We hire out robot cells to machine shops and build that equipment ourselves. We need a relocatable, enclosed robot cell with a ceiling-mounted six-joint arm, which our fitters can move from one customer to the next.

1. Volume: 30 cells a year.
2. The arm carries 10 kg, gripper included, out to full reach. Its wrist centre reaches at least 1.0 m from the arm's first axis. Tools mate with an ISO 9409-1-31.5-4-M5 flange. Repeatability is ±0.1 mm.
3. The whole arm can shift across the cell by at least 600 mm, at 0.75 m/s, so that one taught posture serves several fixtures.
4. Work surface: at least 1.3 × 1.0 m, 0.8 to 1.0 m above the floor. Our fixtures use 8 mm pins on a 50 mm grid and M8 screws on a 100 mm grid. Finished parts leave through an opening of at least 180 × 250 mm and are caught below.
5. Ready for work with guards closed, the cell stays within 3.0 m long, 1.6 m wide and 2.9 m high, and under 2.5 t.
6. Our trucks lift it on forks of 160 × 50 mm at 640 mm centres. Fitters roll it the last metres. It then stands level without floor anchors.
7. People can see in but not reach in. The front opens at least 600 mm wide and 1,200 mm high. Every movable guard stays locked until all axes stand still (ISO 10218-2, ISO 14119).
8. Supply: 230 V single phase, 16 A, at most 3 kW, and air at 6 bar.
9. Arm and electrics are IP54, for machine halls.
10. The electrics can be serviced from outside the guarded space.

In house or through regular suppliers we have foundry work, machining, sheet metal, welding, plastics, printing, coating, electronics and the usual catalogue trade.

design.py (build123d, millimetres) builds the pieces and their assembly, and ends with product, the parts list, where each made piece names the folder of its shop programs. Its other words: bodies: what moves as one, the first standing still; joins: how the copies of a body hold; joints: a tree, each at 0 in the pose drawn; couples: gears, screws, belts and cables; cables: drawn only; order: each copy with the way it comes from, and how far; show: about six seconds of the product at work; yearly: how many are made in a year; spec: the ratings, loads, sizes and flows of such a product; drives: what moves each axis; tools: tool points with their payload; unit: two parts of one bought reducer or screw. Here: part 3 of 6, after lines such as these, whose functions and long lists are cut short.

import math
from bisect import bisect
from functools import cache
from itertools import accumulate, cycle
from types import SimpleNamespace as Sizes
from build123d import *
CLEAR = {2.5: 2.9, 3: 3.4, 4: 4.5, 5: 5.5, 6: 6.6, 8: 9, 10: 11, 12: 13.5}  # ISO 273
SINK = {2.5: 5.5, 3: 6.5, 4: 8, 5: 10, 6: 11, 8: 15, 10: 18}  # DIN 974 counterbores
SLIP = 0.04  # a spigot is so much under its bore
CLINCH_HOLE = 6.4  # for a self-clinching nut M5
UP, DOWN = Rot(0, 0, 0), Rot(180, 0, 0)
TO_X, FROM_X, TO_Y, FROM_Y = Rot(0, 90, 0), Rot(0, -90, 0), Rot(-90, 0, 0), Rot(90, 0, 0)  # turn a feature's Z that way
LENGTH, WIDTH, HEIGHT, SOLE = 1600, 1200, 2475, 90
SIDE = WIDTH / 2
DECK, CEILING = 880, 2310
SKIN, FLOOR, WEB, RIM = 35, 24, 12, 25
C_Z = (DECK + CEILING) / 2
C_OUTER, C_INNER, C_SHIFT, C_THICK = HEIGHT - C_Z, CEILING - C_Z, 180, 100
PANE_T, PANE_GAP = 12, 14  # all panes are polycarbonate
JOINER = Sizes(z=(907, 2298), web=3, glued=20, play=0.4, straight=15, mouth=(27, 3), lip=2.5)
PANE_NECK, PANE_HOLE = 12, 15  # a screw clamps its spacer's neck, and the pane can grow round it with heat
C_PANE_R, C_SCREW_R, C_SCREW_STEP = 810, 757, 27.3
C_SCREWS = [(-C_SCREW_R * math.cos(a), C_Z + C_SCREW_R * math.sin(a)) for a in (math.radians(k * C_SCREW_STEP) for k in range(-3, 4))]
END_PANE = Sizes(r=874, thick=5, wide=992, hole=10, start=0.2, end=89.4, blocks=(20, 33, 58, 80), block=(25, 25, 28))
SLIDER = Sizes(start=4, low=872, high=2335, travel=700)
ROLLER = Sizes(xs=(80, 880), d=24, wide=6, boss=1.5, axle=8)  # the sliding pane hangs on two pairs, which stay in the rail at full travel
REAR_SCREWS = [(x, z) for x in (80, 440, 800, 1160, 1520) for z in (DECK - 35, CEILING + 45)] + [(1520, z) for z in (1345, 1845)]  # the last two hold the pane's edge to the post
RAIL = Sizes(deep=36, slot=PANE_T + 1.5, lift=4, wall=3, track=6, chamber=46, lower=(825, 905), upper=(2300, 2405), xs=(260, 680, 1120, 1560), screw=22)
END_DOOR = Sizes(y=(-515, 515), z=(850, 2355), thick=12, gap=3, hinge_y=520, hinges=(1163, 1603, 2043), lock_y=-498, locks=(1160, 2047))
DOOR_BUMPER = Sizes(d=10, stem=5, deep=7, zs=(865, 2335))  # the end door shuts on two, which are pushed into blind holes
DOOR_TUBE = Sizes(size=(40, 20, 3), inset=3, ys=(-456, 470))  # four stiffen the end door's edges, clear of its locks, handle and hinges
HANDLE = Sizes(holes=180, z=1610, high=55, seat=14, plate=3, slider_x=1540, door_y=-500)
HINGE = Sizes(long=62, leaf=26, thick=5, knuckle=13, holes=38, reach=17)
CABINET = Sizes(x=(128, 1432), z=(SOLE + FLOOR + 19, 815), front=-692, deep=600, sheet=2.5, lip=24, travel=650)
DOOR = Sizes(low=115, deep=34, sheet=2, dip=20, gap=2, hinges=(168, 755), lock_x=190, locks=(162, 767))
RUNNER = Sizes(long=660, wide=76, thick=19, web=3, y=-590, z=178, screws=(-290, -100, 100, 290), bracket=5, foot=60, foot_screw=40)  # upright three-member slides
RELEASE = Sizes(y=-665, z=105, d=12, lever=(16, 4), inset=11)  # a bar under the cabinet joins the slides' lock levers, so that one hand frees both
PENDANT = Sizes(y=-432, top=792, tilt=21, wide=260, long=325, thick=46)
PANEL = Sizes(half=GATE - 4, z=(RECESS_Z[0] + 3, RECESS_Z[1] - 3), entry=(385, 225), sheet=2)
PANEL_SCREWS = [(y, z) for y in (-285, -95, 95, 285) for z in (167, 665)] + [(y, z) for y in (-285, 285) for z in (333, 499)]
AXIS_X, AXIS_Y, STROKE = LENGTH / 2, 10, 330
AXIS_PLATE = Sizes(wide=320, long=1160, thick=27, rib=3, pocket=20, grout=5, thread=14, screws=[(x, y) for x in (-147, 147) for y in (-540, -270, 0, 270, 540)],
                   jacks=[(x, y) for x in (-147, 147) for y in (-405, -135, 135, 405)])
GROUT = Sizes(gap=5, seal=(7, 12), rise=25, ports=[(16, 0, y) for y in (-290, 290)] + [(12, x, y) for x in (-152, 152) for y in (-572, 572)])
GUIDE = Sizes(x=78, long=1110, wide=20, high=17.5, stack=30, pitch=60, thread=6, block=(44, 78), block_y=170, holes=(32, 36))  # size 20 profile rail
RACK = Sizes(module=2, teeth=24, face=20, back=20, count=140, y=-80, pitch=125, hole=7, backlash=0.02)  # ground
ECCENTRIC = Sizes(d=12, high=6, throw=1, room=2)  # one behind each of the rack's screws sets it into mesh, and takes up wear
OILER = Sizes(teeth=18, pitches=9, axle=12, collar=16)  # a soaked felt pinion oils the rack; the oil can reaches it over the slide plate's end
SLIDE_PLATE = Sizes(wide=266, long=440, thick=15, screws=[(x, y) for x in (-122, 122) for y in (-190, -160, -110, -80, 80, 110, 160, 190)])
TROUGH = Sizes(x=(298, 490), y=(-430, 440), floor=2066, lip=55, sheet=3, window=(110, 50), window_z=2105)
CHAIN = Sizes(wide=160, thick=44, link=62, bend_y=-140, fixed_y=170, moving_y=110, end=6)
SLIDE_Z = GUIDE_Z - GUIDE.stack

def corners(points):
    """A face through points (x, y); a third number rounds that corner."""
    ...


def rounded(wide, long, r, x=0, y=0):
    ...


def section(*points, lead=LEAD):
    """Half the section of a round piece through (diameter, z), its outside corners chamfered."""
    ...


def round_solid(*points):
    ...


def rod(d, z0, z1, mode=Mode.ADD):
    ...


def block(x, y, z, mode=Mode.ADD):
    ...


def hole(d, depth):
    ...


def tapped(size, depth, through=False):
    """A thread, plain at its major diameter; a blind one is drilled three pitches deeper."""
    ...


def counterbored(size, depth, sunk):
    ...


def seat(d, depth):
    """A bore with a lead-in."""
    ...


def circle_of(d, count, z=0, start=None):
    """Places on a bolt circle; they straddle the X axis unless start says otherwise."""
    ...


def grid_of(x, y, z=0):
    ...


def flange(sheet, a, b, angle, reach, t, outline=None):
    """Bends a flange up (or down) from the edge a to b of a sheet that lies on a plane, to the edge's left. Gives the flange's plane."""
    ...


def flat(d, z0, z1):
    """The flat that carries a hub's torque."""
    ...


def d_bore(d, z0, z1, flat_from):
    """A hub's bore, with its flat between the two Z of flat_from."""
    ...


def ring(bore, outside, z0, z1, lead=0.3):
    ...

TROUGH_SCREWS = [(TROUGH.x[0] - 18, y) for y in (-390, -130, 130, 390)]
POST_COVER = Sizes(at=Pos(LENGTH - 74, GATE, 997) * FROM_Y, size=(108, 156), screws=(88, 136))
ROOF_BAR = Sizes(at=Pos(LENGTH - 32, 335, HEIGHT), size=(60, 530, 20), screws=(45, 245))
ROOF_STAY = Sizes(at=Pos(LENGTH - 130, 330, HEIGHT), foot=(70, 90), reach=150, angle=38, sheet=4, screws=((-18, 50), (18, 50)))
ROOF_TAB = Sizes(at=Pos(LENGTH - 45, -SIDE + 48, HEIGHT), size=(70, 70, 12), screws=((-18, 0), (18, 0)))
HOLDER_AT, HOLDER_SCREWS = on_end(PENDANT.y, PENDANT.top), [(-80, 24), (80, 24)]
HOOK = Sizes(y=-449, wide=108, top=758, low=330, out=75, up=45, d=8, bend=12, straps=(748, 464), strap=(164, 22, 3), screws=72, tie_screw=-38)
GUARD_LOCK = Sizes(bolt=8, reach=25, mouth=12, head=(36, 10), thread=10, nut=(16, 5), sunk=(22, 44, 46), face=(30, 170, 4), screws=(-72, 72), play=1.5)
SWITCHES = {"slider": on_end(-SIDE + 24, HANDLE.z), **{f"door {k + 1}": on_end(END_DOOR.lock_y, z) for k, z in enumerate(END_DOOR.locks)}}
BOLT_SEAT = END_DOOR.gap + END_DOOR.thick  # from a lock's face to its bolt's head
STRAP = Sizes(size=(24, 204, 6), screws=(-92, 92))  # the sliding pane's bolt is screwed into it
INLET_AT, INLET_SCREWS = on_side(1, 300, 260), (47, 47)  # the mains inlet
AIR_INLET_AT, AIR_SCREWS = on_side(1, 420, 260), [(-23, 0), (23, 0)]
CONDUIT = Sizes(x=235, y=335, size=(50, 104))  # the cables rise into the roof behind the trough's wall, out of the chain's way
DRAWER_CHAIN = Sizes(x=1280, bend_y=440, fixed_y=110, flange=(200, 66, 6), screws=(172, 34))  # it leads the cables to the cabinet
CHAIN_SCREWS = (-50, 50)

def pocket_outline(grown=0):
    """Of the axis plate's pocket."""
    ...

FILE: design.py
def pane(outline, thick, holes=(), d=PANE_HOLE):
    with BuildPart() as sheet:
        with BuildSketch():
            add(outline)
            if holes:
                with Locations(holes):
                    Circle(d / 2, mode=Mode.SUBTRACT)
        extrude(amount=thick)
    return sheet.part


def make_c_pane():
    with BuildSketch() as half:
        with Locations((0, C_Z)):
            Circle(C_PANE_R)
            Rectangle(C_PANE_R, 2 * C_PANE_R, align=(Align.MIN, Align.CENTER), mode=Mode.SUBTRACT)
    return pane(half.sketch, PANE_T, C_SCREWS)


def make_pane_joiner():
    """X = 0 lies on the C-frame's pane, Y = 0 in the middle of its thickness. The far lips flare, to lead the sliding pane in."""
    glued, slot, (mouth, flare), lip = PANE_T / 2 + 0.1, PANE_T / 2 + JOINER.play, JOINER.mouth, JOINER.lip
    half = [(0, glued), (-JOINER.glued, glued), (-JOINER.glued, slot + lip), (JOINER.straight, slot + lip), (mouth, slot + flare + lip), (mouth, slot + flare), (JOINER.straight, slot), (JOINER.web, slot)]
    with BuildPart() as joiner:
        extrude(Plane.XY.offset(JOINER.z[0]) * corners(half + [(x, -y) for x, y in half[::-1]]), JOINER.z[1] - JOINER.z[0])
    return joiner.part


def make_rear_pane():
    low, high = REAR_SCREWS[0][1] - 30, REAR_SCREWS[1][1] + 30
    return pane(corners([(SLIDER.start, low), (LENGTH - 4, low), (LENGTH - 4, high), (SLIDER.start, high)]), PANE_T, REAR_SCREWS)


SLIDER_FACE = -SIDE - PANE_GAP - PANE_T
ROLLER_Z = RAIL.upper[0] + RAIL.track + ROLLER.d / 2
# One buffer between the two pairs of rollers stops the pane both ways, and keeps it from being lifted
SLIDER_STOP = Sizes(x=(ROLLER.xs[0] + SLIDER.travel + ROLLER.d / 2, ROLLER.xs[1] - ROLLER.d / 2), z=SLIDER.high + 9, lift=2)


def make_sliding_pane():
    x0, x1 = SLIDER.start, SLIDER.start + LENGTH
    holes = [(HANDLE.slider_x, HANDLE.z + way * HANDLE.holes / 2) for way in (1, -1)] + [(x, ROLLER_Z) for x in ROLLER.xs]
    return pane(corners([(x0, SLIDER.low), (x1, SLIDER.low), (x1, SLIDER.high), (x0, SLIDER.high)]), PANE_T, holes, ROLLER.axle)


def make_pane_roller(stud):
    """One of a pair; its stud goes through the pane into the other. Z = 0 lies on the pane."""
    top = ROLLER.boss + ROLLER.wide
    with BuildPart() as roller:
        revolve(section((0, 0), (16, 0), (16, ROLLER.boss), (ROLLER.d, ROLLER.boss), (ROLLER.d, top), (0, top)), Axis.Z)
        if stud:
            rod(ROLLER.axle - 0.1, -PANE_T, 0)
            rod(5, -PANE_T - 6, -PANE_T)
        else:
            rod(5, 0, top, Mode.SUBTRACT)
    return roller.part


def make_slider_buffer():
    """X and Y as on the frame's face, Z = 0 in the middle of the pane, which it straddles."""
    low, half = RAIL.upper[0] + RAIL.track + 0.5, RAIL.deep / 2 - RAIL.wall - 0.5
    with BuildPart() as buffer:
        block(SLIDER_STOP.x, (low, low + RAIL.chamber - 1), (-half, half))
        block(SLIDER_STOP.x, (low, SLIDER.high + SLIDER_STOP.lift), (-RAIL.slot / 2, RAIL.slot / 2), Mode.SUBTRACT)
        with Locations((sum(SLIDER_STOP.x) / 2, SLIDER_STOP.z, half)):
            hole(6, 2 * half)
    return buffer.part


SPACER_LONG = PANE_GAP + PANE_T + 0.1


def make_pane_spacer():
    with BuildPart() as spacer:
        revolve(section((CLEAR[8], 0), (24, 0), (24, PANE_GAP), (PANE_NECK, PANE_GAP), (PANE_NECK, SPACER_LONG), (CLEAR[8], SPACER_LONG), lead=0.3), Axis.Z)
    return spacer.part


def make_pane_rosette():
    return ring(CLEAR[8], 28, 0, 4, 1)


def end_pane_spot(angle, y):
    return Rot(0, angle, 0) * Pos(-END_PANE.r, y, 0) * FROM_X


END_PANE_HOLES = [end_pane_spot(angle, way * (SIDE - C_THICK - END_PANE.block[2] + 8)) for angle in END_PANE.blocks for way in (1, -1)]


def make_end_pane():
    """Curved about Y; it starts level with the C-frames' centre."""
    r, t = END_PANE.r, END_PANE.thick
    with BuildPart() as sheet:
        add(Solid.revolve(Face(Wire.make_polygon([(-r, -END_PANE.wide / 2), (t - r, -END_PANE.wide / 2), (t - r, END_PANE.wide / 2), (-r, END_PANE.wide / 2)])), END_PANE.end - END_PANE.start, Axis.Y).moved(Rot(0, END_PANE.start, 0)))
        with Locations(END_PANE_HOLES):
            rod(END_PANE.hole, -t - 1, 1, Mode.SUBTRACT)
    return sheet.part


def make_pane_washer():
    """Its neck stands on the block, so the screw clamps metal and the pane can grow with heat."""
    neck = -END_PANE.thick - 0.1
    with BuildPart() as washer:
        revolve(section((5.3, neck), (8, neck), (8, 0), (16, 0), (16, 1.2), (5.3, 1.2), lead=0), Axis.Z)
    return washer.part


def make_pane_block():
    wide, thick, long = END_PANE.block
    with BuildPart() as part:
        block((-thick / 2, thick / 2), (-wide / 2, wide / 2), (0, long))
        with Locations((0, 0, long)):
            counterbored(6, long, long - 9)
        with Locations(Pos(thick / 2, 0, long - 8) * TO_X):
            tapped(5, thick / 2, through=True)
    return part.part

def rail_section(upper):
    """Across the frame's face and along it, from the closed edge to the slot's mouth. The lower rail only guides the pane; the upper one has a track each side of it"""
    span, near = RAIL.upper if upper else RAIL.lower, (RAIL.deep - RAIL.slot) / 2
    high, far = span[1] - span[0], near + RAIL.slot
    end = high - RAIL.track - RAIL.chamber if upper else SLIDER.low - RAIL.lift - span[0]
    lip = high - RAIL.track
    inside = [(far, lip), (RAIL.deep - RAIL.wall, lip), (RAIL.deep - RAIL.wall, end), (RAIL.wall, end), (RAIL.wall, lip), (near, lip)] if upper else [(far, end), (near, end)]
    outline = [(0, 0), (RAIL.deep, 0), (RAIL.deep, high), (far, high), *inside, (near, high), (0, high)]
    room = [(4, RAIL.wall), (RAIL.deep - RAIL.wall, RAIL.wall), (RAIL.deep - RAIL.wall, end - 4), (4, end - 4)]
    return outline, room


def make_rail(upper):
    """X runs along it, Y out of the frame's face, Z toward the pane."""
    outline, room = rail_section(upper)
    along = lambda x: x if upper else LENGTH - x
    with BuildPart() as rail:
        with BuildSketch(Plane.YZ):
            add(corners(outline))
            add(corners(room), mode=Mode.SUBTRACT)
        extrude(amount=LENGTH)
        with Locations([Pos(along(x), RAIL.deep, RAIL.screw) * TO_Y for x in RAIL.xs]):
            counterbored(6, RAIL.deep, RAIL.wall)
        if upper:
            with Locations(Pos(sum(SLIDER_STOP.x) / 2, RAIL.deep, RAIL.upper[1] - SLIDER_STOP.z) * TO_Y):
                hole(6, RAIL.deep)
    return rail.part


def make_rail_plug():
    return ring(0, SINK[6] + 0.4, -RAIL.wall, 0)


def make_handle_plate():
    """It lies on the sliding pane, X and Y as on the frame's face, and reaches round the post. The head of the lock's bolt bears on the outside of its flange."""
    t, x0, z0, z1 = HANDLE.plate, LENGTH - 98, HANDLE.z - 114, HANDLE.z + 114
    x1, lock = LENGTH + BOLT_SEAT - 2 * t, SLIDER_FACE - SWITCHES["slider"].position.Y
    with BuildPart() as plate:
        extrude(corners([(x0, z0, 4), (x1, z0), (x1, z1), (x0, z1, 4)]), t)
        flange(Plane.XY, (x1, z1), (x1, z0), -90, GUARD_LOCK.head[0] / 2 - lock, t)
        with Locations([(HANDLE.slider_x, HANDLE.z + way * HANDLE.holes / 2, t) for way in (1, -1)]):
            hole(CLEAR[6], t)
        with Locations(Pos(x1 + 2 * t, HANDLE.z, lock) * TO_X):
            hole(CLEAR[GUARD_LOCK.thread], t)
            with Locations([(0, y) for y in STRAP.screws]):
                hole(CLEAR[5], t)
    return plate.part


def make_bow_handle():
    half, high = HANDLE.holes / 2, HANDLE.high
    with BuildPart() as handle:
        extrude(Plane.YZ * corners([(-half - 14, 0), (-half - 8, high - 24, 8), (-half + 14, high, 10), (half - 14, high, 10), (half + 8, high - 24, 8), (half + 14, 0),
                                    (half - 13, 0), (half - 24, high - 17, 12), (24 - half, high - 17, 12), (13 - half, 0)]), 12, both=True)
        with Locations((0, half, high), (0, -half, high)):
            counterbored(6, high, high - HANDLE.seat)
    return handle.part


def make_guard_switch():
    """Z = 0 is its face, flush with the post; a recess in it clears the nut of its bolt."""
    (wide, long, deep), (face_wide, face_long, face_t) = GUARD_LOCK.sunk, GUARD_LOCK.face
    with BuildPart() as switch:
        extrude(rounded(face_wide, face_long, 3), -face_t)
        extrude(rounded(wide, long, 3), -face_t - deep)
        hole(GUARD_LOCK.nut[0] + 5, face_t)
        with Locations((0, 0, -face_t)):
            seat(GUARD_LOCK.mouth, GUARD_LOCK.reach)
        with Locations([(0, y) for y in GUARD_LOCK.screws]):
            hole(CLEAR[4], face_t)
    return switch.part


BOLT_THREAD = END_DOOR.thick + GUARD_LOCK.nut[1]


def make_lock_bolt():
    """One piece of steel; Z = 0 is the underside of its head. Its nose pushes the spring-loaded latch aside, which then drops into its neck."""
    d, (head, high), tip = GUARD_LOCK.bolt, GUARD_LOCK.head, -BOLT_SEAT - GUARD_LOCK.reach
    with BuildPart() as bolt:
        revolve(section((0, high), (head, high), (head, 0), (0, 0), lead=1.2), Axis.Z)
        add(round_solid((0, 0), (GUARD_LOCK.thread, 0), (GUARD_LOCK.thread, -BOLT_THREAD), (d, -BOLT_THREAD), (d, tip + 12), (d - 3, tip + 12), (d - 3, tip + 7), (d, tip + 7), (d, tip + 5), (d - 5, tip), (0, tip)))
    return bolt.part


def make_bolt_strap():
    wide, long, thick = STRAP.size
    with BuildPart() as strap:
        block((-wide / 2, wide / 2), (-long / 2, long / 2), (-thick, 0))
        tapped(GUARD_LOCK.thread, thick, through=True)
        with Locations([(0, y) for y in STRAP.screws]):
            tapped(5, thick, through=True)
    return strap.part


def make_door_bumper():
    head, stem, long = DOOR_BUMPER.d, DOOR_BUMPER.stem + 0.3, DOOR_BUMPER.deep - 1
    with BuildPart() as bumper:
        add(round_solid((0, long), (stem - 1, long), (stem, long - 1), (stem, 0), (head, 0), (head, -END_DOOR.gap / 2), (head - 2, -END_DOOR.gap), (0, -END_DOOR.gap)))
    return bumper.part


# The upright tubes run the door's height, and the level ones lie between them
DOOR_TUBE_LONG = (END_DOOR.z[1] - END_DOOR.z[0] - 2 * DOOR_TUBE.inset, DOOR_TUBE.ys[1] - DOOR_TUBE.ys[0] - DOOR_TUBE.size[0] - 4)


def make_door_tube(long):
    """X runs along it, and Z = 0 lies on the door."""
    wide, high, wall = DOOR_TUBE.size
    with BuildPart() as tube:
        block((-long / 2, long / 2), (-wide / 2, wide / 2), (0, high))
        block((-long / 2, long / 2), (wall - wide / 2, wide / 2 - wall), (wall, high - wall), Mode.SUBTRACT)
    return tube.part


# Brass inserts carry the screws of the end door's hinges and handle
INSERT_LONG = 9
DOOR_INSERTS = [(5, [Pos(END_DOOR.hinge_y - HINGE.reach, z + way * HINGE.holes / 2, END_DOOR.thick) for z in END_DOOR.hinges for way in (1, -1)]),
                (6, [Pos(HANDLE.door_y, HANDLE.z + way * HANDLE.holes / 2, END_DOOR.thick) for way in (1, -1)])]


def make_end_door():
    (y0, y1), (z0, z1) = END_DOOR.y, END_DOOR.z
    with BuildPart() as door:
        extrude(corners([(y0, z0, 3), (y1, z0, 3), (y1, z1, 3), (y0, z1, 3)]), END_DOOR.thick)
        for size, places in DOOR_INSERTS:
            with Locations(places):
                hole(size + 1, END_DOOR.thick)
        with Locations([(END_DOOR.lock_y, z, END_DOOR.thick) for z in END_DOOR.locks]):
            hole(CLEAR[GUARD_LOCK.thread], END_DOOR.thick)
        with Locations([Pos(END_DOOR.lock_y, z) * DOWN for z in DOOR_BUMPER.zs]):
            hole(DOOR_BUMPER.stem, DOOR_BUMPER.deep)
    return door.part


def make_hinge_leaf(with_pin):
    """Y is the pin's line, Z = 0 the mounting face; the leaf lies toward +X."""
    half, r = HINGE.long / 2, HINGE.knuckle / 2
    spans = [(-half, -half / 3 - 0.1), (half / 3 + 0.1, half)] if with_pin else [(-half / 3, half / 3)]
    with BuildPart() as leaf:
        extrude(corners([(r + 0.5, -half), (HINGE.leaf, -half, 5), (HINGE.leaf, half, 5), (r + 0.5, half)]), HINGE.thick)
        for y0, y1 in spans:
            block((0, r + 1), (y0, y1), (r / 4, HINGE.thick))
        with Locations(Pos(0, 0, r) * TO_Y):
            for y0, y1 in spans:
                rod(HINGE.knuckle, y0, y1)
            rod(6 if with_pin else 6.1, -half, half, Mode.ADD if with_pin else Mode.SUBTRACT)
        with Locations([(HINGE.reach, way * HINGE.holes / 2, HINGE.thick) for way in (1, -1)]):
            hole(CLEAR[5], HINGE.thick)
    return leaf.part


def make_hinge_block():
    thick = END_DOOR.thick + END_DOOR.gap
    with BuildPart() as part:
        block((-10, 10), (-60, 60), (0, thick))
        with Locations((0, 48, thick), (0, -48, thick)):
            hole(CLEAR[6], thick)
        with Locations([(0, way * HINGE.holes / 2, thick) for way in (1, -1)]):
            tapped(5, thick, through=True)
    return part.part


def make_post_cover():
    return pane(rounded(*POST_COVER.size, 4), 2, [at.position for at in grid_of(*POST_COVER.screws)], CLEAR[5])


ENTRY_SCREWS = [(PANEL.entry[0] + i * 55, PANEL.entry[1] + j * 38) for i in (-1, 1) for j in (-1, 1)]


def make_recess_panel():
    with BuildPart() as panel:
        with BuildSketch():
            add(rounded(2 * PANEL.half, PANEL.z[1] - PANEL.z[0], 4, 0, sum(PANEL.z) / 2))
            add(rounded(84, 56, 4, *PANEL.entry), mode=Mode.SUBTRACT)
            with Locations(PANEL_SCREWS):
                Circle(3.5, mode=Mode.SUBTRACT)
            with Locations(ENTRY_SCREWS):
                Circle(CLINCH_HOLE / 2, mode=Mode.SUBTRACT)
        extrude(amount=PANEL.sheet)
    return panel.part


ENTRY_CELLS = [(i * 22, j * 16) for i in (-1, 1) for j in (-1, 1)]


def make_entry_frame():
    with BuildPart() as entry:
        extrude(rounded(140, 104, 5), 22)
        with Locations(ENTRY_CELLS):
            block((-21, 21), (-15, 15), (0, 22), Mode.SUBTRACT)
        with Locations([(y - PANEL.entry[0], z - PANEL.entry[1], 22) for y, z in ENTRY_SCREWS]):
            counterbored(5, 22, 5)
    return entry.part


def make_entry_grommet():
    with BuildPart() as grommet:
        block((-21, 21), (-15, 15), (0, 22))
        rod(8, 0, 22, Mode.SUBTRACT)
    return grommet.part


def make_roof_bar():
    wide, long, thick = ROOF_BAR.size
    with BuildPart() as bar:
        block((-wide / 2, wide / 2), (0, long), (0, thick))
        with Locations([(0, y, thick) for y in ROOF_BAR.screws]):
            hole(CLEAR[8], thick)
    return bar.part


def make_roof_stay():
    (wide, long), t = ROOF_STAY.foot, ROOF_STAY.sheet
    with BuildPart() as stay:
        extrude(corners([(-wide / 2, 0), (wide / 2, 0), (wide / 2, long, 5), (-wide / 2, long, 5)]), t)
        flange(Plane.XY, (wide / 2, 0), (-wide / 2, 0), ROOF_STAY.angle, ROOF_STAY.reach, t)
        with Locations([(x, y, t) for x, y in ROOF_STAY.screws]):
            hole(CLEAR[6], t)
    return stay.part


def make_roof_tab():
    return pane(rounded(*ROOF_TAB.size[:2], 6), ROOF_TAB.size[2], ROOF_TAB.screws, CLEAR[6])


# ================================================================== cabinet and pendant
CABINET_BACK = CABINET.front + CABINET.deep
CABINET_FLOOR = CABINET.z[0] + CABINET.sheet
CABINET_MID = sum(CABINET.x) / 2
BODY_X = (CABINET.x[0] + RUNNER.thick, CABINET.x[1] - RUNNER.thick)  # the body runs between its slides; two wings hide them and carry the hinges
RUNNER_THREADS = [(x, y) for y in (-290, -80, 130) for x in (-14, 14)]
RUNNER_PLACES = [Pos(x, RUNNER.y + RUNNER.long / 2, RUNNER.z) * turn for x, turn in zip(CABINET.x, (TO_X, FROM_X))]
CONTROLLER = Sizes(size=(483, 460, 271), at=Pos(600, -390, CABINET_FLOOR), screws=(513, 380), plugs=(-150, -90, -30, 30, 90, 150))
ISOLATOR_AT = Pos(BODY_X[0], -650, 640) * FROM_X
BACK_AT = Pos(0, CABINET_BACK + 2 * CABINET.sheet, 0) * FROM_Y  # the mounting plate's face: X and Y are the cell's x and z, Z points to the doors
BACK_SCREWS = [(x, z) for x in (BODY_X[0] + 18, BODY_X[1] - 18) for z in (170, 470, 770)] + [(x, CABINET.z[0] + 18) for x in (330, 555, 780, 1005, 1230)]
DIN_RAIL = Sizes(x=(760, 1360), z=640, screws=(775, 1345))  # 35 x 7.5 top-hat rail, EN 60715
SERVO_DRIVE = Sizes(x=600, z=620, size=(75, 200, 180), screws=216)
LUG_T, LUG_REACH = 0.8, 18
FAN_SPOT, EARTH_STUD = (300, 620), (1305, 480)
CHAIN_LOW, CHAIN_TOP = TROUGH.floor + TROUGH.sheet, CEILING - 10 - CHAIN.end
CHAIN_R = (CHAIN_TOP - CHAIN_LOW - CHAIN.thick) / 2
GLAND_SPOT, GLAND_CUT = (DRAWER_CHAIN.x, SOLE + FLOOR + CHAIN.thick / 2 + 2 * CHAIN_R), (140, 46)  # it passes the plugs
GLAND = Sizes(size=(196, 72, 17), seat=7)  # a split frame shuts round the laid cables
GLAND_SCREWS = [Pos(GLAND_SPOT) * at for at in grid_of(*DRAWER_CHAIN.screws)]
# The cables that enter the cabinet lie side by side in its chain, and each is sealed in a hole of its own size
FIELD = {"mains": 10, "earth": 5, "motors": 14, "A7 motor": 8, "A7 resolver": 7, "resolvers": 8, "I/O": 6, "reference": 4, "slider": 5, "door 1": 5, "door 2": 5, "pendant": 8}
LANES = {name: end - d / 2 - 65 for (name, d), end in zip(FIELD.items(), accumulate(d + 3.5 for d in FIELD.values()))}
BACK_NUTS = [(x, DIN_RAIL.z) for x in DIN_RAIL.screws] + [(SERVO_DRIVE.x, SERVO_DRIVE.z + way * SERVO_DRIVE.screws / 2) for way in (1, -1)] + [EARTH_STUD]
BODY_EARTH = Pos(1180, -300, CABINET_FLOOR)
OUTLET = Sizes(at=Pos(1130, -640, CABINET_FLOOR), size=(220, 60))  # the fan's air leaves through the floor, in front of the frame
# A collar round each opening reaches into the door and presses its foam gasket from 6 to 4
COLLAR = Sizes(x=323.5, z=464, wide=631, high=660, rim=12, sheet=1.5, gasket=6, gap=4)
BACK_GASKET = (11, 7.5)  # pressed to 5


def make_cabinet_body():
    """The mounting plate is screwed to three lips, and so carries the floor's rear edge."""
    (x0, x1), (z0, z1), t = BODY_X, CABINET.z, CABINET.sheet
    floor, y0, high, deep = Plane.XY.offset(z0), CABINET.front + t, z1 - z0 - 3 * t, CABINET.deep - t
    lip, inset = (2, high + t - BACK_GASKET[0]), 2 * t + CABINET.lip + 1
    with BuildPart() as body:
        extrude(floor * corners([(x0 + 2 * t, y0), (x1 - 2 * t, y0), (x1 - 2 * t, CABINET_BACK), (x0 + 2 * t, CABINET_BACK)]), t)
        left = flange(floor, (x0 + 2 * t, y0), (x0 + 2 * t, CABINET_BACK), 90, high, t)
        right = flange(floor, (x1 - 2 * t, CABINET_BACK), (x1 - 2 * t, y0), 90, high, t)
        flange(left, (deep, lip[1]), (deep, lip[0]), 90, CABINET.lip, t)
        flange(right, (0, lip[0]), (0, lip[1]), 90, CABINET.lip, t)
        flange(floor, (x0 + inset, CABINET_BACK), (x1 - inset, CABINET_BACK), 90, CABINET.lip, t)
        with Locations([BACK_AT * Pos(x, z, t) for x, z in BACK_SCREWS]):
            hole(CLINCH_HOLE, t)
        extrude(OUTLET.at * rounded(*OUTLET.size, 3), -t, mode=Mode.SUBTRACT)
        with Locations([at * Pos(x, y, RUNNER.thick + t) for at in RUNNER_PLACES for x, y in RUNNER_THREADS]):
            hole(CLEAR[6], t)
        with Locations([CONTROLLER.at * at for at in grid_of(*CONTROLLER.screws)] + [BODY_EARTH]):
            hole(CLINCH_HOLE, t)
        with Locations(ISOLATOR_AT):
            hole(22.5, t)
    return body.part


WING_END = -SIDE - 2


def make_cabinet_wing(way):
    """The right (1) or left (-1) one. The isolator's knob is reached through the left; the flange ends above the slide's lever."""
    (z0, z1), t, x = CABINET.z, CABINET.sheet, CABINET.x[way > 0]
    sheet = Plane((x, 0, 0), (0, 1, 0), (-way, 0, 0))  # its Y is the height, up on the left and down on the right
    ends = sorted((-way * (RUNNER.z + 22), -way * (z1 - t)), reverse=True)
    with BuildPart() as wing:
        extrude(sheet * corners([(CABINET.front, -way * z0), (WING_END, -way * z0), (WING_END, -way * z1), (CABINET.front, -way * z1)]), t, dir=sheet.z_dir)
        flange(sheet, (WING_END, ends[0]), (WING_END, ends[1]), 90, RUNNER.thick - 2 * t, t)
        with Locations([Pos(x, CABINET.front - 0.5 + HINGE.reach, z + up * HINGE.holes / 2) * (TO_X if way > 0 else FROM_X) for z in DOOR.hinges for up in (1, -1)]):
            hole(CLINCH_HOLE, t)
        if way < 0:
            with Locations(ISOLATOR_AT * Pos(0, 0, RUNNER.thick)):
                hole(60, t)
    return wing.part


def make_cabinet_top():
    t = CABINET.sheet
    x0, x1, y0 = CABINET.x[0] + t, CABINET.x[1] - t, CABINET.front + t
    return pane(corners([(x0, y0), (x1, y0), (x1, CABINET_BACK), (x0, CABINET_BACK)]), t)


def make_cabinet_front():
    """X and Y are the cell's x and z. The locks' cams catch behind its two openings."""
    (x0, x1), (z0, z1), t = CABINET.x, CABINET.z, CABINET.sheet
    with BuildPart() as front:
        with BuildSketch():
            add(corners([(x0 + t, z0), (x1 - t, z0), (x1 - t, z1), (x0 + t, z1)]))
            for way in (1, -1):
                add(rounded(COLLAR.wide - 2 * COLLAR.rim, DOOR.locks[1] - DOOR.locks[0] + 27, 5, CABINET_MID + way * COLLAR.x, sum(DOOR.locks) / 2), mode=Mode.SUBTRACT)
        extrude(amount=-t)
    return front.part


def make_door_collar():
    """Z = 0 faces the door. Its four corners are welded shut; the welds are left off"""
    t, deep = COLLAR.sheet, DOOR.deep + 1 - DOOR.sheet - COLLAR.gap
    x, y = COLLAR.wide / 2 - 2 * t, COLLAR.high / 2 - 2 * t
    with BuildPart() as collar:
        extrude(corners([(-x, -y), (x, -y), (x, y), (-x, y)]) - rounded(COLLAR.wide - 2 * COLLAR.rim, COLLAR.high - 2 * COLLAR.rim, 5), t)
        for way in (1, -1):
            flange(Plane.XY, (-way * (x - 1), way * y), (way * (x - 1), way * y), 90, deep - 2 * t, t)
            flange(Plane.XY, (way * x, way * (y - 1)), (way * x, -way * (y - 1)), 90, deep - 2 * t, t)
    return collar.part


def make_door_gasket():
    with BuildPart() as gasket:
        extrude(rounded(COLLAR.wide - 7, COLLAR.high - 7, 6) - rounded(COLLAR.wide - 23, COLLAR.high - 23, 5), COLLAR.gasket)
    return gasket.part


def make_back_gasket():
    return pane(rounded(BODY_X[1] - BODY_X[0], BACK_GASKET[0], 1), BACK_GASKET[1])


def make_cabinet_back():
    (x0, x1), (z0, z1) = BODY_X, CABINET.z
    with BuildPart() as back:
        with BuildSketch():
            add(corners([(x0, z0, 4), (x1, z0, 4), (x1, z1, 4), (x0, z1, 4)]))
            with Locations(BACK_SCREWS + GLAND_SCREWS):
                Circle(3.3, mode=Mode.SUBTRACT)
            add(rounded(125, 125, 3, *FAN_SPOT), mode=Mode.SUBTRACT)
            add(rounded(*GLAND_CUT, 5, *GLAND_SPOT), mode=Mode.SUBTRACT)
            with Locations(BACK_NUTS):
                Circle(CLINCH_HOLE / 2, mode=Mode.SUBTRACT)
        extrude(amount=-3)
    return back.part


DOOR_WIDE = (CABINET.x[1] - CABINET.x[0] - DOOR.gap) / 2


def make_cabinet_door(way):
    """The right (1) or left (-1) door. X = 0 is the seam between them, Y is the height, Z = 0 the inside of the skin."""
    t, x0, x1, top, sag = DOOR.sheet, DOOR.gap / 2 + 2 * DOOR.sheet, DOOR.gap / 2 + DOOR_WIDE - 2 * DOOR.sheet, CABINET.z[1], DOOR.dip
    low, reach = DOOR.low + 2 * t, DOOR.deep - 2 * t
    with BuildPart() as door:
        with BuildSketch():
            with BuildLine():
                Polyline((x0, top - sag), (x0, low), (x1, low), (x1, top))
                TangentArc((x0, top - sag), (x1, top), tangent=(1, 0))
            make_face()
        extrude(amount=t, dir=(0, 0, 1))
        flange(Plane.XY, (x0, low + 2), (x0, top - sag), -90, reach, t)
        flange(Plane.XY, (x1, top), (x1, low + 2), -90, reach, t)
        flange(Plane.XY, (x1 - 2, low), (x0 + 2, low), -90, reach, t)
        with Locations([(DOOR.lock_x, z, t) for z in DOOR.locks]):
            hole(20.2, t)
        with Locations([Pos(x1 + 2 * t, z + up * HINGE.holes / 2, t - DOOR.deep - 0.5 + HINGE.reach) * TO_X for z in DOOR.hinges for up in (1, -1)]):
            hole(CLINCH_HOLE, t)
    return door.part if way > 0 else door.part.mirror(Plane.YZ)


LOCK_BACK, CAM_T = -DOOR.deep - 1 - CABINET.sheet, 4


def make_lock_body():
    """A quarter-turn lock. Z = 0 is the door's face."""
    with BuildPart() as lock:
        revolve(section((10.1, 2), (18, 2), (18, 6), (24, 6), (29, 2), (29, 0), (20, 0), (20, LOCK_BACK + 0.1), (10.1, LOCK_BACK + 0.1)), Axis.Z)
        extrude(Pos(0, 0, LOCK_BACK) * corners([(1.5, -1.5), (1.5, 12), (-12, 12), (-12, -1.5)]), 3, mode=Mode.SUBTRACT)
    return lock.part


def make_lock_spindle():
    with BuildPart() as spindle:
        rod(10, LOCK_BACK, 2.1)
        rod(14, 2.1, 4)
        block((-4, 4), (-4, 4), (4, 6))
        block((-1.5, 1.5), (0, 9), (LOCK_BACK, LOCK_BACK + 2.5))
        block((-3.01, 3.01), (-3.01, 3.01), (LOCK_BACK - CAM_T, LOCK_BACK))
    return spindle.part


def make_lock_cam():
    """The ramps on its tongue draw the door in against the gasket."""
    with BuildPart() as cam:
        extrude(Pos(0, 0, LOCK_BACK - CAM_T) * rounded(19, 33.5, 5, 0, 7.25), CAM_T)
        block((-3, 3), (-3, 3), (LOCK_BACK - CAM_T, LOCK_BACK), Mode.SUBTRACT)
        for way in (1, -1):
            extrude(Pos(0, 9, LOCK_BACK) * (Plane.XZ * corners([(way * 3.5, 0), (way * 10, 0), (way * 10, -3)])), 16, dir=(0, 1, 0), mode=Mode.SUBTRACT)
    return cam.part


def runner_member(inset, floor, top, play=0, mode=Mode.ADD):
    """A member of a slide, or with play the room for it."""
    half = RUNNER.wide / 2 - inset + play
    side = [(half, floor - play), (half, 10), (half + 3, 12), (half, 14), (half, top)]
    extrude(Plane.XZ * corners(side + [(-x, z) for x, z in side[::-1]]), RUNNER.long / 2, both=True, mode=mode)


def runner_stop(z, groove):
    """A lug on one member runs in a groove of the next, for half the travel."""
    start, mode = 40 - RUNNER.long / 2, Mode.SUBTRACT if groove else Mode.ADD
    block((5 - groove, 9 + groove), (start, start + 10 + groove * CABINET.travel / 2), (z, z + 2.5 + groove / 2), mode)


def runner_holes(d, top):
    with Locations([(0, y, top) for y in RUNNER.screws]):
        hole(d, top)


def make_runner_channel():
    with BuildPart() as channel:
        block((-RUNNER.wide / 2, RUNNER.wide / 2), (-RUNNER.long / 2, RUNNER.long / 2), (0, 15))
        runner_member(6, RUNNER.web + 0.1, RUNNER.thick, 0.1, Mode.SUBTRACT)
        with Locations((10, 20)):
            runner_stop(RUNNER.web, False)
        runner_holes(CLEAR[5], RUNNER.web)
    return channel.part


def make_runner_middle():
    with BuildPart() as middle:
        runner_member(6, RUNNER.web + 0.1, 16)
        runner_member(14, 9.1, RUNNER.thick, 0.1, Mode.SUBTRACT)
        block((-5.5, 5.5), (-RUNNER.long / 2, RUNNER.long / 2), (0, RUNNER.web + 3.2), Mode.SUBTRACT)  # room for the screws' heads
        with Locations((10, 20)):
            runner_stop(RUNNER.web, True)
        with Locations((0, 20)):
            runner_stop(9, False)
        runner_holes(11, 9)
    return middle.part


def make_runner_bar():
    with BuildPart() as bar:
        runner_member(14, 9.1, RUNNER.thick)
        with Locations((0, 20)):
            runner_stop(9, True)
        runner_holes(11, RUNNER.thick)
        with Locations([(x, y, RUNNER.thick) for x, y in RUNNER_THREADS]):
            hole(6, 10)
    return bar.part


def make_runner_lever():
    """It works the slide's lock, and is cranked down out of the wing. Y and Z are the cell's; its pivot in the slide is left out"""
    (wide, thick), y, z = RELEASE.lever, RELEASE.y, RUNNER.z
    half, foot = wide / 2, RELEASE.z - wide / 2
    with BuildPart() as lever:
        extrude(Plane.YZ * corners([(RUNNER.y, z - half), (RUNNER.y, z + half), (y - half, z + half, wide + 4), (y - half, foot, 6), (y + half, foot, 6), (y + half, z - half, 4)]), thick)
        with Locations(Pos(thick, y, RELEASE.z) * TO_X):
            hole(CLEAR[6], thick)
    return lever.part


RELEASE_LONG = CABINET.x[1] - CABINET.x[0] - 2 * (RELEASE.inset + RELEASE.lever[1])


def make_release_bar():
    with BuildPart() as bar:
        rod(RELEASE.d, -RELEASE_LONG / 2, RELEASE_LONG / 2)
        with Locations([side * Pos(0, 0, RELEASE_LONG / 2) for side in (UP, DOWN)]):
            tapped(6, 15)
    return bar.part


def make_runner_bracket():
    """Z = 0 lies on the frame's floor, X = 0 is the face for the slide"""
    t, half, z = RUNNER.bracket, RUNNER.long / 2, RUNNER.z - SOLE - FLOOR
    with BuildPart() as bracket:
        extrude(corners([(t, -half), (RUNNER.foot, -half, 5), (RUNNER.foot, half, 5), (t, half)]), t)
        flange(Plane.XY, (t, -half), (t, half), 90, z + RUNNER.wide / 2 - 2 * t, t)
        with Locations([(RUNNER.foot_screw, y, t) for y in RUNNER.screws]):
            hole(CLEAR[8], t)
        with Locations([Pos(0, y, z) * TO_X for y in RUNNER.screws]):
            tapped(5, t, through=True)
    return bracket.part


def make_controller():
    wide, deep, high = CONTROLLER.size
    with BuildPart() as case:
        block((-wide / 2, wide / 2), (-deep / 2, deep / 2), (0, high))
        for way in (1, -1):
            block((way * wide / 2, way * (wide / 2 + 28)), (-deep / 2 + 15, deep / 2 - 15), (0, 3))
        with Locations([(x, -deep / 2, 60) for x in range(-200, 20, 14)]):
            block((0, 6), (0, 3), (0, 150), Mode.SUBTRACT)
        with Locations([Pos(wide / 2, y, 190) * TO_X for y in CONTROLLER.plugs]):
            rod(32, 0, 20)
        with Locations(grid_of(*CONTROLLER.screws, 3)):
            hole(CLEAR[5], 3)
    return case.part


def make_servo_drive():
    wide, high, deep = SERVO_DRIVE.size
    with BuildPart() as case:
        block((-wide / 2, wide / 2), (-high / 2, high / 2), (0, deep))
        block((-15, 15), (-high / 2 - 16, high / 2 + 16), (0, 3))
        with Locations([(0, way * SERVO_DRIVE.screws / 2, 3) for way in (1, -1)]):
            hole(CLEAR[5], 3)
    return case.part


def make_din_rail():
    with BuildPart() as rail:
        half = [(12.5, 1), (12.5, 7.5), (17.5, 7.5), (17.5, 6.5), (13.5, 6.5), (13.5, 0)]
        extrude(Plane.YZ.offset(DIN_RAIL.x[0]) * corners(half + [(-y, z) for y, z in half[::-1]]), DIN_RAIL.x[1] - DIN_RAIL.x[0], dir=(1, 0, 0))
        with Locations([(x, 0, 1) for x in DIN_RAIL.screws]):
            hole(CLEAR[5], 1)
    return rail.part


# Switchgear on the rail: where it starts, width, height, depth
SWITCHGEAR = {"Circuit breaker": (800, 72, 84, 70), "Power supply": (885, 60, 125, 115), "Safety relay": (960, 45, 100, 115), "Contactor": (1020, 45, 80, 90),
              "Fieldbus coupler": (1080, 100, 100, 70), "Terminal strip": (1195, 130, 62, 48)}


def make_switchgear(name):
    _, wide, high, deep = SWITCHGEAR[name]
    with BuildPart() as unit:
        half = [(17.5, 7.5), (17.5, 6.5), (17, 6.5), (17.6, 3), (high / 2, 3), (high / 2, deep * 0.7), (22, deep * 0.7), (22, deep)]
        extrude(Plane.YZ * corners(half + [(-y, z) for y, z in half[::-1]]), wide, dir=(1, 0, 0))
    return unit.part


def make_wall_insert(wide, high, proud, window, wall=3):
    """A fan or a filter, clipped into a window of the cabinet"""
    with BuildPart() as insert:
        extrude(rounded(wide + 20, high + 20, 6), proud)
        extrude(rounded(wide, high, 10), -wall)
        extrude(Pos(0, 0, -wall) * rounded(wide + 1, high - 20, 3), -2)
        extrude(Pos(0, 0, -wall - 2) * rounded(*window, 8), proud + wall + 2, mode=Mode.SUBTRACT)
    return insert.part


def make_gland_half():
    """The upper one; Y = 0 is the split"""
    wide, high, thick = GLAND.size
    with BuildPart() as half:
        extrude(corners([(-wide / 2, 0), (wide / 2, 0), (wide / 2, high / 2, 6), (-wide / 2, high / 2, 6)]), thick)
        block((-GLAND_CUT[0] / 2, GLAND_CUT[0] / 2), (0, GLAND_CUT[1] / 2), (0, thick), Mode.SUBTRACT)
        with Locations(grid_of(*DRAWER_CHAIN.screws, thick)[1::2]):
            counterbored(6, thick, thick - GLAND.seat)
    return half.part


def make_gland_seal():
    """One of two rubber halves, with a groove for each cable"""
    half = GLAND.size[2] / 2
    with BuildPart() as seal:
        block((-GLAND_CUT[0] / 2, GLAND_CUT[0] / 2), (0, GLAND_CUT[1] / 2), (-half, half))
        for name, d in FIELD.items():
            with Locations((LANES[name], 0)):
                rod(d, -half, half, Mode.SUBTRACT)
    return seal.part


def make_mains_inlet():  # IEC 60309, 16 A
    with BuildPart() as inlet:
        extrude(rounded(62, 62, 6), 5)
        rod(52, 5, 42)
        rod(44, 8, 42, Mode.SUBTRACT)
        rod(40, -40, 0)
        with Locations(circle_of(17.5, 3)):
            rod(5, 8, 36)
        with Locations(grid_of(*INLET_SCREWS, 5)):
            hole(CLEAR[4], 5)
    return inlet.part


def make_dump_valve():
    with BuildPart() as valve:
        extrude(rounded(58, 44, 4), 5)
        extrude(rounded(32, 44, 3), 32)
        rod(26, 32, 42)
        with Locations(Pos(0, 22, 18) * TO_Y):
            rod(15, 0, 18)
        with Locations([(x, y, 5) for x, y in AIR_SCREWS]):
            hole(CLEAR[4], 5)
    return valve.part


def make_isolator_knob():
    with BuildPart() as knob:
        rod(46, 0, 4)
        block((-20, 20), (-5, 5), (4, 24))
        rod(22, -14, 0)
    return knob.part


def make_isolator_switch():
    with BuildPart() as switch:
        block((-24, 24), (-24, 24), (-CABINET.sheet - 55, -CABINET.sheet))
        rod(22, -16, 0, Mode.SUBTRACT)
    return switch.part


HOLDER = Sizes(half=PENDANT.wide / 2 + 4, long=PENDANT.long + 8, sheet=4, lip=62, wing=72, relief=10)
HOLDER_BACK = Pos(0, 0, 2 * HOLDER.sheet) * Rot(-PENDANT.tilt, 0, 0) * Pos(0, 0, -HOLDER.sheet)  # the face that the pendant lies on
PENDANT_LEAD = -85


def make_pendant_holder():
    half, long, t, relief = HOLDER.half, HOLDER.long, HOLDER.sheet, HOLDER.relief
    with BuildPart() as holder:
        extrude(corners([(20 - half, 0), (half - 20, 0), (half - 20, 44, 6), (20 - half, 44, 6)]), t)
        back = flange(Plane.XY, (half - 20, 0), (20 - half, 0), PENDANT.tilt, long, t,
                      corners([(0, 0), (2 * half - 40, 0), (2 * half - 40, relief), (2 * half - 20, relief), (2 * half - 20, long), (-20, long), (-20, relief), (0, relief)]))
        flange(back, (0, long), (half + 30, long), 90, HOLDER.lip, t, corners([(0, 0), (half + 30, 0), (half + 10, HOLDER.lip, 8), (0, HOLDER.lip, 8)]))
        flange(back, (-20, relief + 4), (-20, relief + 194), 90, HOLDER.wing, t, corners([(0, 0), (190, 0), (130, HOLDER.wing, 8), (0, HOLDER.wing, 8)]))
        flange(back, (2 * half - 20, relief + 194), (2 * half - 20, relief + 4), 90, HOLDER.wing, t, corners([(0, 0), (190, 0), (150, 40, 8), (30, 40, 8)]))
        with Locations([(x, y, t) for x, y in HOLDER_SCREWS]):
            hole(CLEAR[6], t)
    return holder.part


def pendant_outline(inset):
    """Y = 0 is its foot."""
    half, long = PENDANT.wide / 2 - inset, PENDANT.long - inset
    side = [(half - 26, inset, 22), (half, long * 0.55, 300), (half, long - 55, 50), (half - 52, long, 50)]
    return corners(side + [(-x, *rest) for x, *rest in side[::-1]])


def make_pendant_case():
    with BuildPart() as case:
        extrude(pendant_outline(7), PENDANT.thick)
        fillet(case.edges().group_by(Axis.Z)[-1], 9)
        extrude(Pos(0, 0, PENDANT.thick) * rounded(186, 236, 14, 0, 140), 7)
        with Locations(Pos(PENDANT_LEAD, 8, 20) * FROM_Y):
            add(round_solid((0, 0), (20, 0), (13, 48), (0, 48)))
        with Locations(Pos(PENDANT.wide / 2 - 32, 205, PENDANT.thick - 4)):  # the 6D mouse
            rod(40, 0, 26)
    return case.part


def make_pendant_bumper():
    with BuildPart() as bumper:
        extrude(Pos(0, 0, 14) * pendant_outline(0), 18)
        extrude(pendant_outline(7), PENDANT.thick, mode=Mode.SUBTRACT)
        with Locations(Pos(PENDANT_LEAD, 12, 14) * FROM_Y):
            block((-12, 12), (-1, 16.5), (0, 14), Mode.SUBTRACT)
    return bumper.part


def make_pendant_screen():
    return pane(rounded(128, 196, 2), 1)


PENDANT_KEYS = [(-79, y) for y in (52, 72, 92, 112, 148, 168, 188, 208)] + [(79, y) for y in range(48, 180, 18)]


def make_pendant_key():
    return pane(rounded(15, 12, 3), 2)


def make_stop_button():
    with BuildPart() as button:
        revolve(section((0, 0), (24, 0), (24, 12), (36, 12), (36, 26), (0, 26), lead=3), Axis.Z)
    return button.part


def make_mode_key():
    with BuildPart() as key:
        rod(20, 0, 8)
        block((-2, 2), (-9, 9), (8, 20))
    return key.part


def hook_line():
    """The wire's middle, corner by corner, on the frame's end face."""
    z = HOOK.strap[2] + HOOK.d / 2
    half = [(HOOK.wide / 2, HOOK.top, z), (HOOK.wide / 2, HOOK.low, z), (HOOK.wide / 2, HOOK.low, z + HOOK.out), (HOOK.wide / 2, HOOK.low + HOOK.up, z + HOOK.out)]
    return half + [(-x, y, z) for x, y, z in half[::-1]]


def make_cable_hook():
    with BuildPart() as hook:
        with BuildLine() as path:
            FilletPolyline(hook_line(), radius=HOOK.bend)
        with BuildSketch(Plane(hook_line()[0], z_dir=(0, -1, 0))):
            Circle(HOOK.d / 2)
        sweep(path=path.wire())
    return hook.part


def make_hook_strap(upper):
    wide, high, t = HOOK.strap
    return pane(rounded(wide if upper else HOOK.wide + HOOK.d, high, 3), t, [(way * HOOK.screws, 0) for way in (1, -1)] if upper else [(HOOK.tie_screw, 0)], CLEAR[6])


# ================================================================== seventh axis
GUIDE_SCREWS = [GUIDE.pitch * k for k in range(-9, 10)]
RACK_PITCH = math.pi * RACK.module
PINION_R = RACK.module * RACK.teeth / 2
RACK_SCREWS = [(-PINION_R - 11, RACK.y + RACK.pitch * k) for k in range(-3, 4)]
RACK_BACK = RACK.module - PINION_R - RACK.back
ECCENTRIC_SCREWS = [Pos(RACK_BACK - ECCENTRIC.d / 2, y + ECCENTRIC.throw, -AXIS_PLATE.rib) * DOWN for _, y in RACK_SCREWS]
OILER_SPOT = (RACK.module * OILER.teeth / 2 - PINION_R, RACK.y - OILER.pitches * RACK_PITCH)
STOP = Sizes(size=(94, 20, 43), x=5, y=STROKE + SLIDE_PLATE.long / 2 + 15, screws=25, sunk=15)
BUFFER = Sizes(wide=90, high=20, long=30, z=-33, notch=(100, 26))  # it stops the driven carriage from full speed, and the carriage's flange passes under it
SWITCH_CAM = Sizes(at=Pos(-137, -490) * DOWN, size=(16, 50, 12), screws=15)  # 1 mm from the reference switch
CAM_SCREWS = [SWITCH_CAM.at * Pos(0, way * SWITCH_CAM.screws, SWITCH_CAM.size[2] - 5.5) for way in (1, -1)]
BLOCK_SPOTS = [(i * GUIDE.x, j * GUIDE.block_y) for i in (-1, 1) for j in (-1, 1)]
GEARBOX = Sizes(side=80, high=95, reach=55, drop=50, pilot=60, screws=64, shaft=20, motor=150, motor_screws=63.6)
CHAIN_X = sum(TROUGH.x) / 2
BRACKET_SCREWS = [(-122, 25), (-122, 95)]
SENSOR_PLATE = Sizes(x=(-155, -64), drop=66, thick=10, screws=(-112, -80))


# The left rib aligns its rail and carries the rack's eccentrics
AXIS_RIBS = [(GUIDE.wide / 2 - GUIDE.x, RACK_BACK - ECCENTRIC.room), (GUIDE.x - GUIDE.wide / 2 - 12, GUIDE.x - GUIDE.wide / 2)]


def make_axis_plate():
    """Z = 0 is its milled underside."""
    t, half = AXIS_PLATE.thick, AXIS_PLATE.long / 2
    with BuildPart() as plate:
        block((-AXIS_PLATE.wide / 2, AXIS_PLATE.wide / 2), (-half, half), (0, t))
        for rib in AXIS_RIBS:
            block(rib, (-half, half), (-AXIS_PLATE.rib, 0))
        with Locations([(x, y, t) for x, y in AXIS_PLATE.screws]):
            hole(CLEAR[8], t)
        with Locations([(x, y, t) for x, y in AXIS_PLATE.jacks]):
            tapped(8, t, through=True)
        for size, spots in ((5, [(way * GUIDE.x, y) for way in (1, -1) for y in GUIDE_SCREWS] + [tuple(at.position)[:2] for at in CAM_SCREWS]), (6, RACK_SCREWS), (8, [(STOP.x + i * STOP.screws, j * STOP.y) for i in (1, -1) for j in (1, -1)])):
            with Locations([Pos(spot) * DOWN for spot in spots]):
                tapped(size, AXIS_PLATE.thread)
        with Locations(ECCENTRIC_SCREWS):
            tapped(5, AXIS_PLATE.thread)
    return plate.part

def make_axis_grout():
    """It fills the pocket over the levelled plate, and stands in its ports and vents"""
    with BuildPart() as grout:
        add(pane(pocket_outline(), AXIS_PLATE.grout, AXIS_PLATE.screws + AXIS_PLATE.jacks, CLEAR[8]))
        for d, x, y in GROUT.ports:
            with Locations((x, y)):
                rod(d, 0, AXIS_PLATE.grout + GROUT.rise)
    return grout.part


def make_grout_seal():
    """Z = 0 is the plate's top. The pocket presses it from 7 to 5"""
    thick, high = GROUT.seal
    with BuildPart() as seal:
        extrude(pocket_outline(thick - GROUT.gap), -high)
        block((-AXIS_PLATE.wide / 2, AXIS_PLATE.wide / 2), (-AXIS_PLATE.long / 2, AXIS_PLATE.long / 2), (-high, 0), Mode.SUBTRACT)
    return seal.part


def guide_section(play):
    half = GUIDE.wide / 2 + play
    side = [(half, 0), (half, -6), (half - 2.5, -9), (half, -12), (half, -GUIDE.high - play)]
    return Plane.XZ * corners(side + [(-x, z) for x, z in side[::-1]])


def make_guide_rail():
    with BuildPart() as rail:
        extrude(guide_section(0), GUIDE.long / 2, both=True)
        with Locations([Pos(0, y, -GUIDE.high) * DOWN for y in GUIDE_SCREWS]):
            counterbored(5, GUIDE.high, 8.5)
    return rail.part


def make_guide_block():
    wide, long = GUIDE.block
    with BuildPart() as slide:
        block((-wide / 2, wide / 2), (-long / 2, long / 2), (-GUIDE.stack, -4.6))
        extrude(guide_section(0.04), long, both=True, mode=Mode.SUBTRACT)
        with Locations([at * DOWN for at in grid_of(*GUIDE.holes, -GUIDE.stack)]):
            hole(5, GUIDE.thread)
    return slide.part


def make_rack():
    m, flank, line = RACK.module, math.tan(math.radians(20)), -PINION_R
    half = lambda rise: RACK_PITCH / 4 - RACK.backlash / 4 - rise * flank
    teeth = [(line + rise, AXIS_Y + RACK.y + (k + 0.5) * RACK_PITCH + way * half(rise)) for k in range(-RACK.count // 2, RACK.count // 2) for rise, way in ((-1.25 * m, -1), (m, -1), (m, 1), (-1.25 * m, 1))]
    with BuildPart() as rack:
        extrude(Face(Wire.make_polygon([(line + m - RACK.back, teeth[0][1]), *teeth, (line + m - RACK.back, teeth[-1][1])])), RACK.face, dir=(0, 0, -1))
        with Locations([Pos(x, y, -RACK.face) * DOWN for x, y in RACK_SCREWS]):
            hole(RACK.hole, RACK.face)
            hole(SINK[6], 7)
    return rack.part


def make_eccentric():
    """Z = 0 is its foot, and its screw is on the origin."""
    with BuildPart() as stop:
        with Locations((0, ECCENTRIC.throw)):
            rod(ECCENTRIC.d, 0, ECCENTRIC.high)
            for way in (1, -1):  # flats for a 10 mm spanner
                block((way * 5, way * ECCENTRIC.d), (-ECCENTRIC.d, ECCENTRIC.d), (ECCENTRIC.high - 2.5, ECCENTRIC.high), Mode.SUBTRACT)
        rod(5.1, 0, ECCENTRIC.high, Mode.SUBTRACT)
    return stop.part


def gear_outline(teeth, backlash):
    """Involute teeth of the rack's module, one of them on the X axis; they are thinned by half the backlash."""
    pitch_r, pressure = RACK.module * teeth / 2, math.radians(20)
    base, root, tip, involute = pitch_r * math.cos(pressure), pitch_r - 1.25 * RACK.module, pitch_r + RACK.module, lambda a: math.tan(a) - a
    half = lambda r: (RACK_PITCH - backlash) / 4 / pitch_r + involute(pressure) - involute(math.acos(min(1, base / r)))
    spot = lambda r, k, way: Vector(r, 0).rotate(Axis.Z, 360 * k / teeth + way * math.degrees(half(r)))
    radii = [base + (tip - base) * (i / 6) ** 1.5 for i in range(7)]
    with BuildSketch() as outline:
        with BuildLine():
            for k in range(teeth):
                Polyline(spot(base, k - 1, 1), spot(root, k - 1, 1), spot(root, k, -1), spot(base, k, -1))
                for way in (-1, 1):
                    Spline([spot(r, k, way) for r in radii])
                Line(spot(tip, k, -1), spot(tip, k, 1))
        make_face()
    return outline.sketch


def make_pinion():
    with BuildPart() as pinion:
        extrude(gear_outline(RACK.teeth, RACK.backlash), RACK.face, dir=(0, 0, 1))
        rod(GEARBOX.shaft, 0, RACK.face, Mode.SUBTRACT)
        block((0, GEARBOX.shaft / 2 + 2.8), (-3, 3), (0, RACK.face), Mode.SUBTRACT)  # DIN 6885 key, 6 x 6
    return pinion.part


PINION_Z = SLIDE_PLATE.thick + GUIDE.stack - RACK.face - 2
FELT_Z = (PINION_Z + 2, PINION_Z + RACK.face - 2)


def make_felt_pinion():
    with BuildPart() as felt:
        extrude(Pos(0, 0, FELT_Z[0]) * gear_outline(OILER.teeth, 0.1), FELT_Z[1] - FELT_Z[0], dir=(0, 0, 1))
        rod(OILER.axle + 0.1, *FELT_Z, Mode.SUBTRACT)
    return felt.part


def make_felt_axle():
    """Z = 0 is the slide plate's underside."""
    t, low, high = SLIDE_PLATE.thick, FELT_Z[0] - 0.1, FELT_Z[1] + 0.1
    with BuildPart() as axle:
        revolve(section((0, 1), (8, 1), (8, t), (OILER.collar, t), (OILER.collar, low), (OILER.axle, low), (OILER.axle, high), (OILER.collar, high), (OILER.collar, high + 2), (0, high + 2)), Axis.Z)
        with BuildSketch(Plane.XY.offset(high + 2)):
            RegularPolygon(2.5, 6, major_radius=False)
        extrude(amount=-5, mode=Mode.SUBTRACT)
    return axle.part


def slide_outline():
    """A notch at each end meets the buffer and clears the end stop."""
    x, y, (wide, deep) = SLIDE_PLATE.wide / 2, SLIDE_PLATE.long / 2, BUFFER.notch
    end = [(x, y, 10), (STOP.x + wide / 2, y), (STOP.x + wide / 2, y - deep, 4), (STOP.x - wide / 2, y - deep, 4), (STOP.x - wide / 2, y), (-x, y, 10)]
    return corners(end + [(u, -v, *r) for u, v, *r in end[::-1]])


def make_slide_plate():
    """Z = 0 is its underside."""
    t = SLIDE_PLATE.thick
    with BuildPart() as plate:
        extrude(slide_outline(), t)
        with Locations([Pos(x, y) * at * DOWN for x, y in BLOCK_SPOTS for at in grid_of(*GUIDE.holes)]):
            counterbored(5, t, 6)
        with Locations([(x, y, t) for x, y in (*SLIDE_PLATE.screws, OILER_SPOT)]):
            tapped(8, t, through=True)
        with Locations([(x, y, t) for x, y in BRACKET_SCREWS]):
            tapped(6, t, through=True)
        with Locations(Pos(0, RACK.y) * DOWN):
            seat(GEARBOX.pilot, t)
        with Locations([Pos(0, RACK.y) * at for at in grid_of(GEARBOX.screws, GEARBOX.screws, t)]):
            counterbored(6, t, 7)
        with Locations([Pos(x, -SLIDE_PLATE.long / 2, t / 2) * FROM_Y for x in SENSOR_PLATE.screws]):
            tapped(6, 13)
    return plate.part


def make_gearbox_case():
    """Z = 0 is its output flange."""
    half = GEARBOX.side / 2
    with BuildPart() as case:
        block((-half, half), (-half, GEARBOX.reach), (-GEARBOX.high, 0))
        chamfer(case.edges().filter_by(Axis.Y).group_by(Axis.Z)[0], 4)
        rod(GEARBOX.pilot - SLIP, 0, 4)
        rod(GEARBOX.shaft + 0.1, -12, 4, Mode.SUBTRACT)
        rod(50.1, -80, -12, Mode.SUBTRACT)
        with Locations(grid_of(GEARBOX.screws, GEARBOX.screws)):
            hole(6, 12)
        with Locations(Pos(0, GEARBOX.reach, -GEARBOX.drop) * TO_Y):
            hole(70, 3.5)
            hole(30.1, GEARBOX.reach - 10)
            with Locations(grid_of(GEARBOX.motor_screws, GEARBOX.motor_screws)):
                hole(5, 12)
    return case.part


def make_gearbox_output():
    with BuildPart() as shaft:
        rod(50, -79.9, -12.1)
        rod(GEARBOX.shaft + 0.02, -12.1, PINION_Z + RACK.face)
        rod(GEARBOX.shaft + 5, 4.5, PINION_Z)
        block((0, GEARBOX.shaft / 2 + 2.5), (-3, 3), (PINION_Z + 2, PINION_Z + RACK.face - 2))
    return shaft.part


def make_gearbox_input():
    """The gearbox's clamping hub, along the motor's Z. Its slit and screw are left out"""
    with BuildPart() as sleeve:
        rod(30, 4, GEARBOX.reach - 25.5)
        d_bore(19, 4, 27, (6, 27))
    return sleeve.part


def make_axis_motor():
    half = GEARBOX.side / 2
    with BuildPart() as motor:
        extrude(rounded(GEARBOX.side, GEARBOX.side, 4), -9)
        extrude(Pos(0, 0, -9) * corners([(i * a, j * b) for i, j, turn in ((1, 1, 1), (-1, 1, -1), (-1, -1, 1), (1, -1, -1)) for a, b in ((half, 15), (15, half))[::turn]]), 9 - GEARBOX.motor)
        rod(70 - SLIP, 0, 3)
        rod(19.1, -GEARBOX.motor + 10, 3, Mode.SUBTRACT)
        rod(42.6, -90, -20, Mode.SUBTRACT)
        with Locations(grid_of(GEARBOX.motor_screws, GEARBOX.motor_screws)):
            hole(CLEAR[5], 9)
        with Locations([Pos(-half, 0, z) * FROM_X for z in (-100, -130)]):  # sockets for power and resolver
            rod(22, -1, 12)
    return motor.part


def make_axis_motor_shaft():
    with BuildPart() as shaft:
        rod(19.02, -GEARBOX.motor + 11, 26)
        rod(42, -89.9, -20.1)
        flat(19, 5, 26)
    return shaft.part


def make_end_stop():
    wide, deep, high = STOP.size
    with BuildPart() as stop:
        block((-wide / 2, wide / 2), (-deep / 2, deep / 2), (0, high))
        with Locations([(way * STOP.screws, 0, high) for way in (1, -1)]):
            counterbored(8, high, STOP.sunk)
    return stop.part


def make_stop_buffer():
    return pane(rounded(BUFFER.wide, BUFFER.high, 3), BUFFER.long)


def make_switch_cam():
    wide, long, high = SWITCH_CAM.size
    with BuildPart() as cam:
        block((-wide / 2, wide / 2), (-long / 2, long / 2), (0, high))
        with Locations([(0, way * SWITCH_CAM.screws, high) for way in (1, -1)]):
            counterbored(5, high, 5.5)
    return cam.part


SENSOR_SCREWS = [(-143, -42), (-117, -42)]


def make_sensor_plate():
    """X as on the slide plate, Y = 0 at that plate's top."""
    (x0, x1), t = SENSOR_PLATE.x, SENSOR_PLATE.thick
    with BuildPart() as plate:
        extrude(corners([(x0, 12, 3), (x0, -SENSOR_PLATE.drop, 3), (x1, -SENSOR_PLATE.drop, 3), (x1, 4, 3), (x0 + 40, 4, 3), (x0 + 32, 12, 3)]), t)
        with Locations([(x, -SLIDE_PLATE.thick / 2, t) for x in SENSOR_PLATE.screws]):
            hole(CLEAR[6], t)
        with Locations([(x, y, t) for x, y in SENSOR_SCREWS]):
            tapped(4, t, through=True)
    return plate.part


def make_reference_switch():
    with BuildPart() as switch:
        block((-149, -111), (-50, -18), (0, 16))
        block((-146, -128), (-18, GUIDE.stack - SWITCH_CAM.size[2] - 1), (2, 14))
        with Locations([(x, y, 16) for x, y in SENSOR_SCREWS]):
            hole(CLEAR[4], 16)
    return switch.part


def make_trough():
    (x0, x1), (y0, y1), t = TROUGH.x, TROUGH.y, TROUGH.sheet
    floor, high = Plane.XY.offset(TROUGH.floor), CEILING - TROUGH.floor - 4 * t
    with BuildPart() as trough:
        extrude(floor * corners([(x0 + 2 * t, y0), (x1 - 2 * t, y0), (x1 - 2 * t, y1), (x0 + 2 * t, y1)]), t)
        flange(floor, (x1 - 2 * t, y1), (x1 - 2 * t, y0), 90, TROUGH.lip - 2 * t, t)
        wall = flange(floor, (x0 + 2 * t, y0), (x0 + 2 * t, y1), 90, high, t)
        flange(wall, (0, high), (y1 - y0, high), -90, 28, t)
        extrude(Plane.YZ.offset(x0) * rounded(*TROUGH.window, 10, CONDUIT.y, TROUGH.window_z), t, mode=Mode.SUBTRACT)  # the cables leave through it
        with Locations([(x, y, CEILING) for x, y in TROUGH_SCREWS] + [(CHAIN_X + x, CHAIN.fixed_y - 15, TROUGH.floor + t) for x in CHAIN_SCREWS]):
            hole(CLEAR[6] + 0.4, t)
    return trough.part


def make_chain_bracket():
    """In the slide plate's frame; Z = 0 lies on it."""
    t, rise, y0, y1 = 3, CHAIN_TOP + CHAIN.end - SLIDE_Z, CHAIN.moving_y - 100, CHAIN.moving_y
    foot, far = -190, CHAIN_X - AXIS_X - CHAIN.wide / 2
    with BuildPart() as bracket:
        extrude(corners([(foot, y0), (-108, y0, 4), (-108, y1, 4), (foot, y1)]), t)
        wall = flange(Plane.XY, (foot, y0), (foot, y1), 90, rise - 3 * t, t)
        flange(wall, (0, rise - 3 * t), (y1 - y0, rise - 3 * t), -90, foot - 3 * t - far, t)
        with Locations([(x, y, t) for x, y in BRACKET_SCREWS] + [(CHAIN_X - AXIS_X + x, y1 - 15, rise + t) for x in CHAIN_SCREWS]):
            hole(CLEAR[6], t)
    return bracket.part
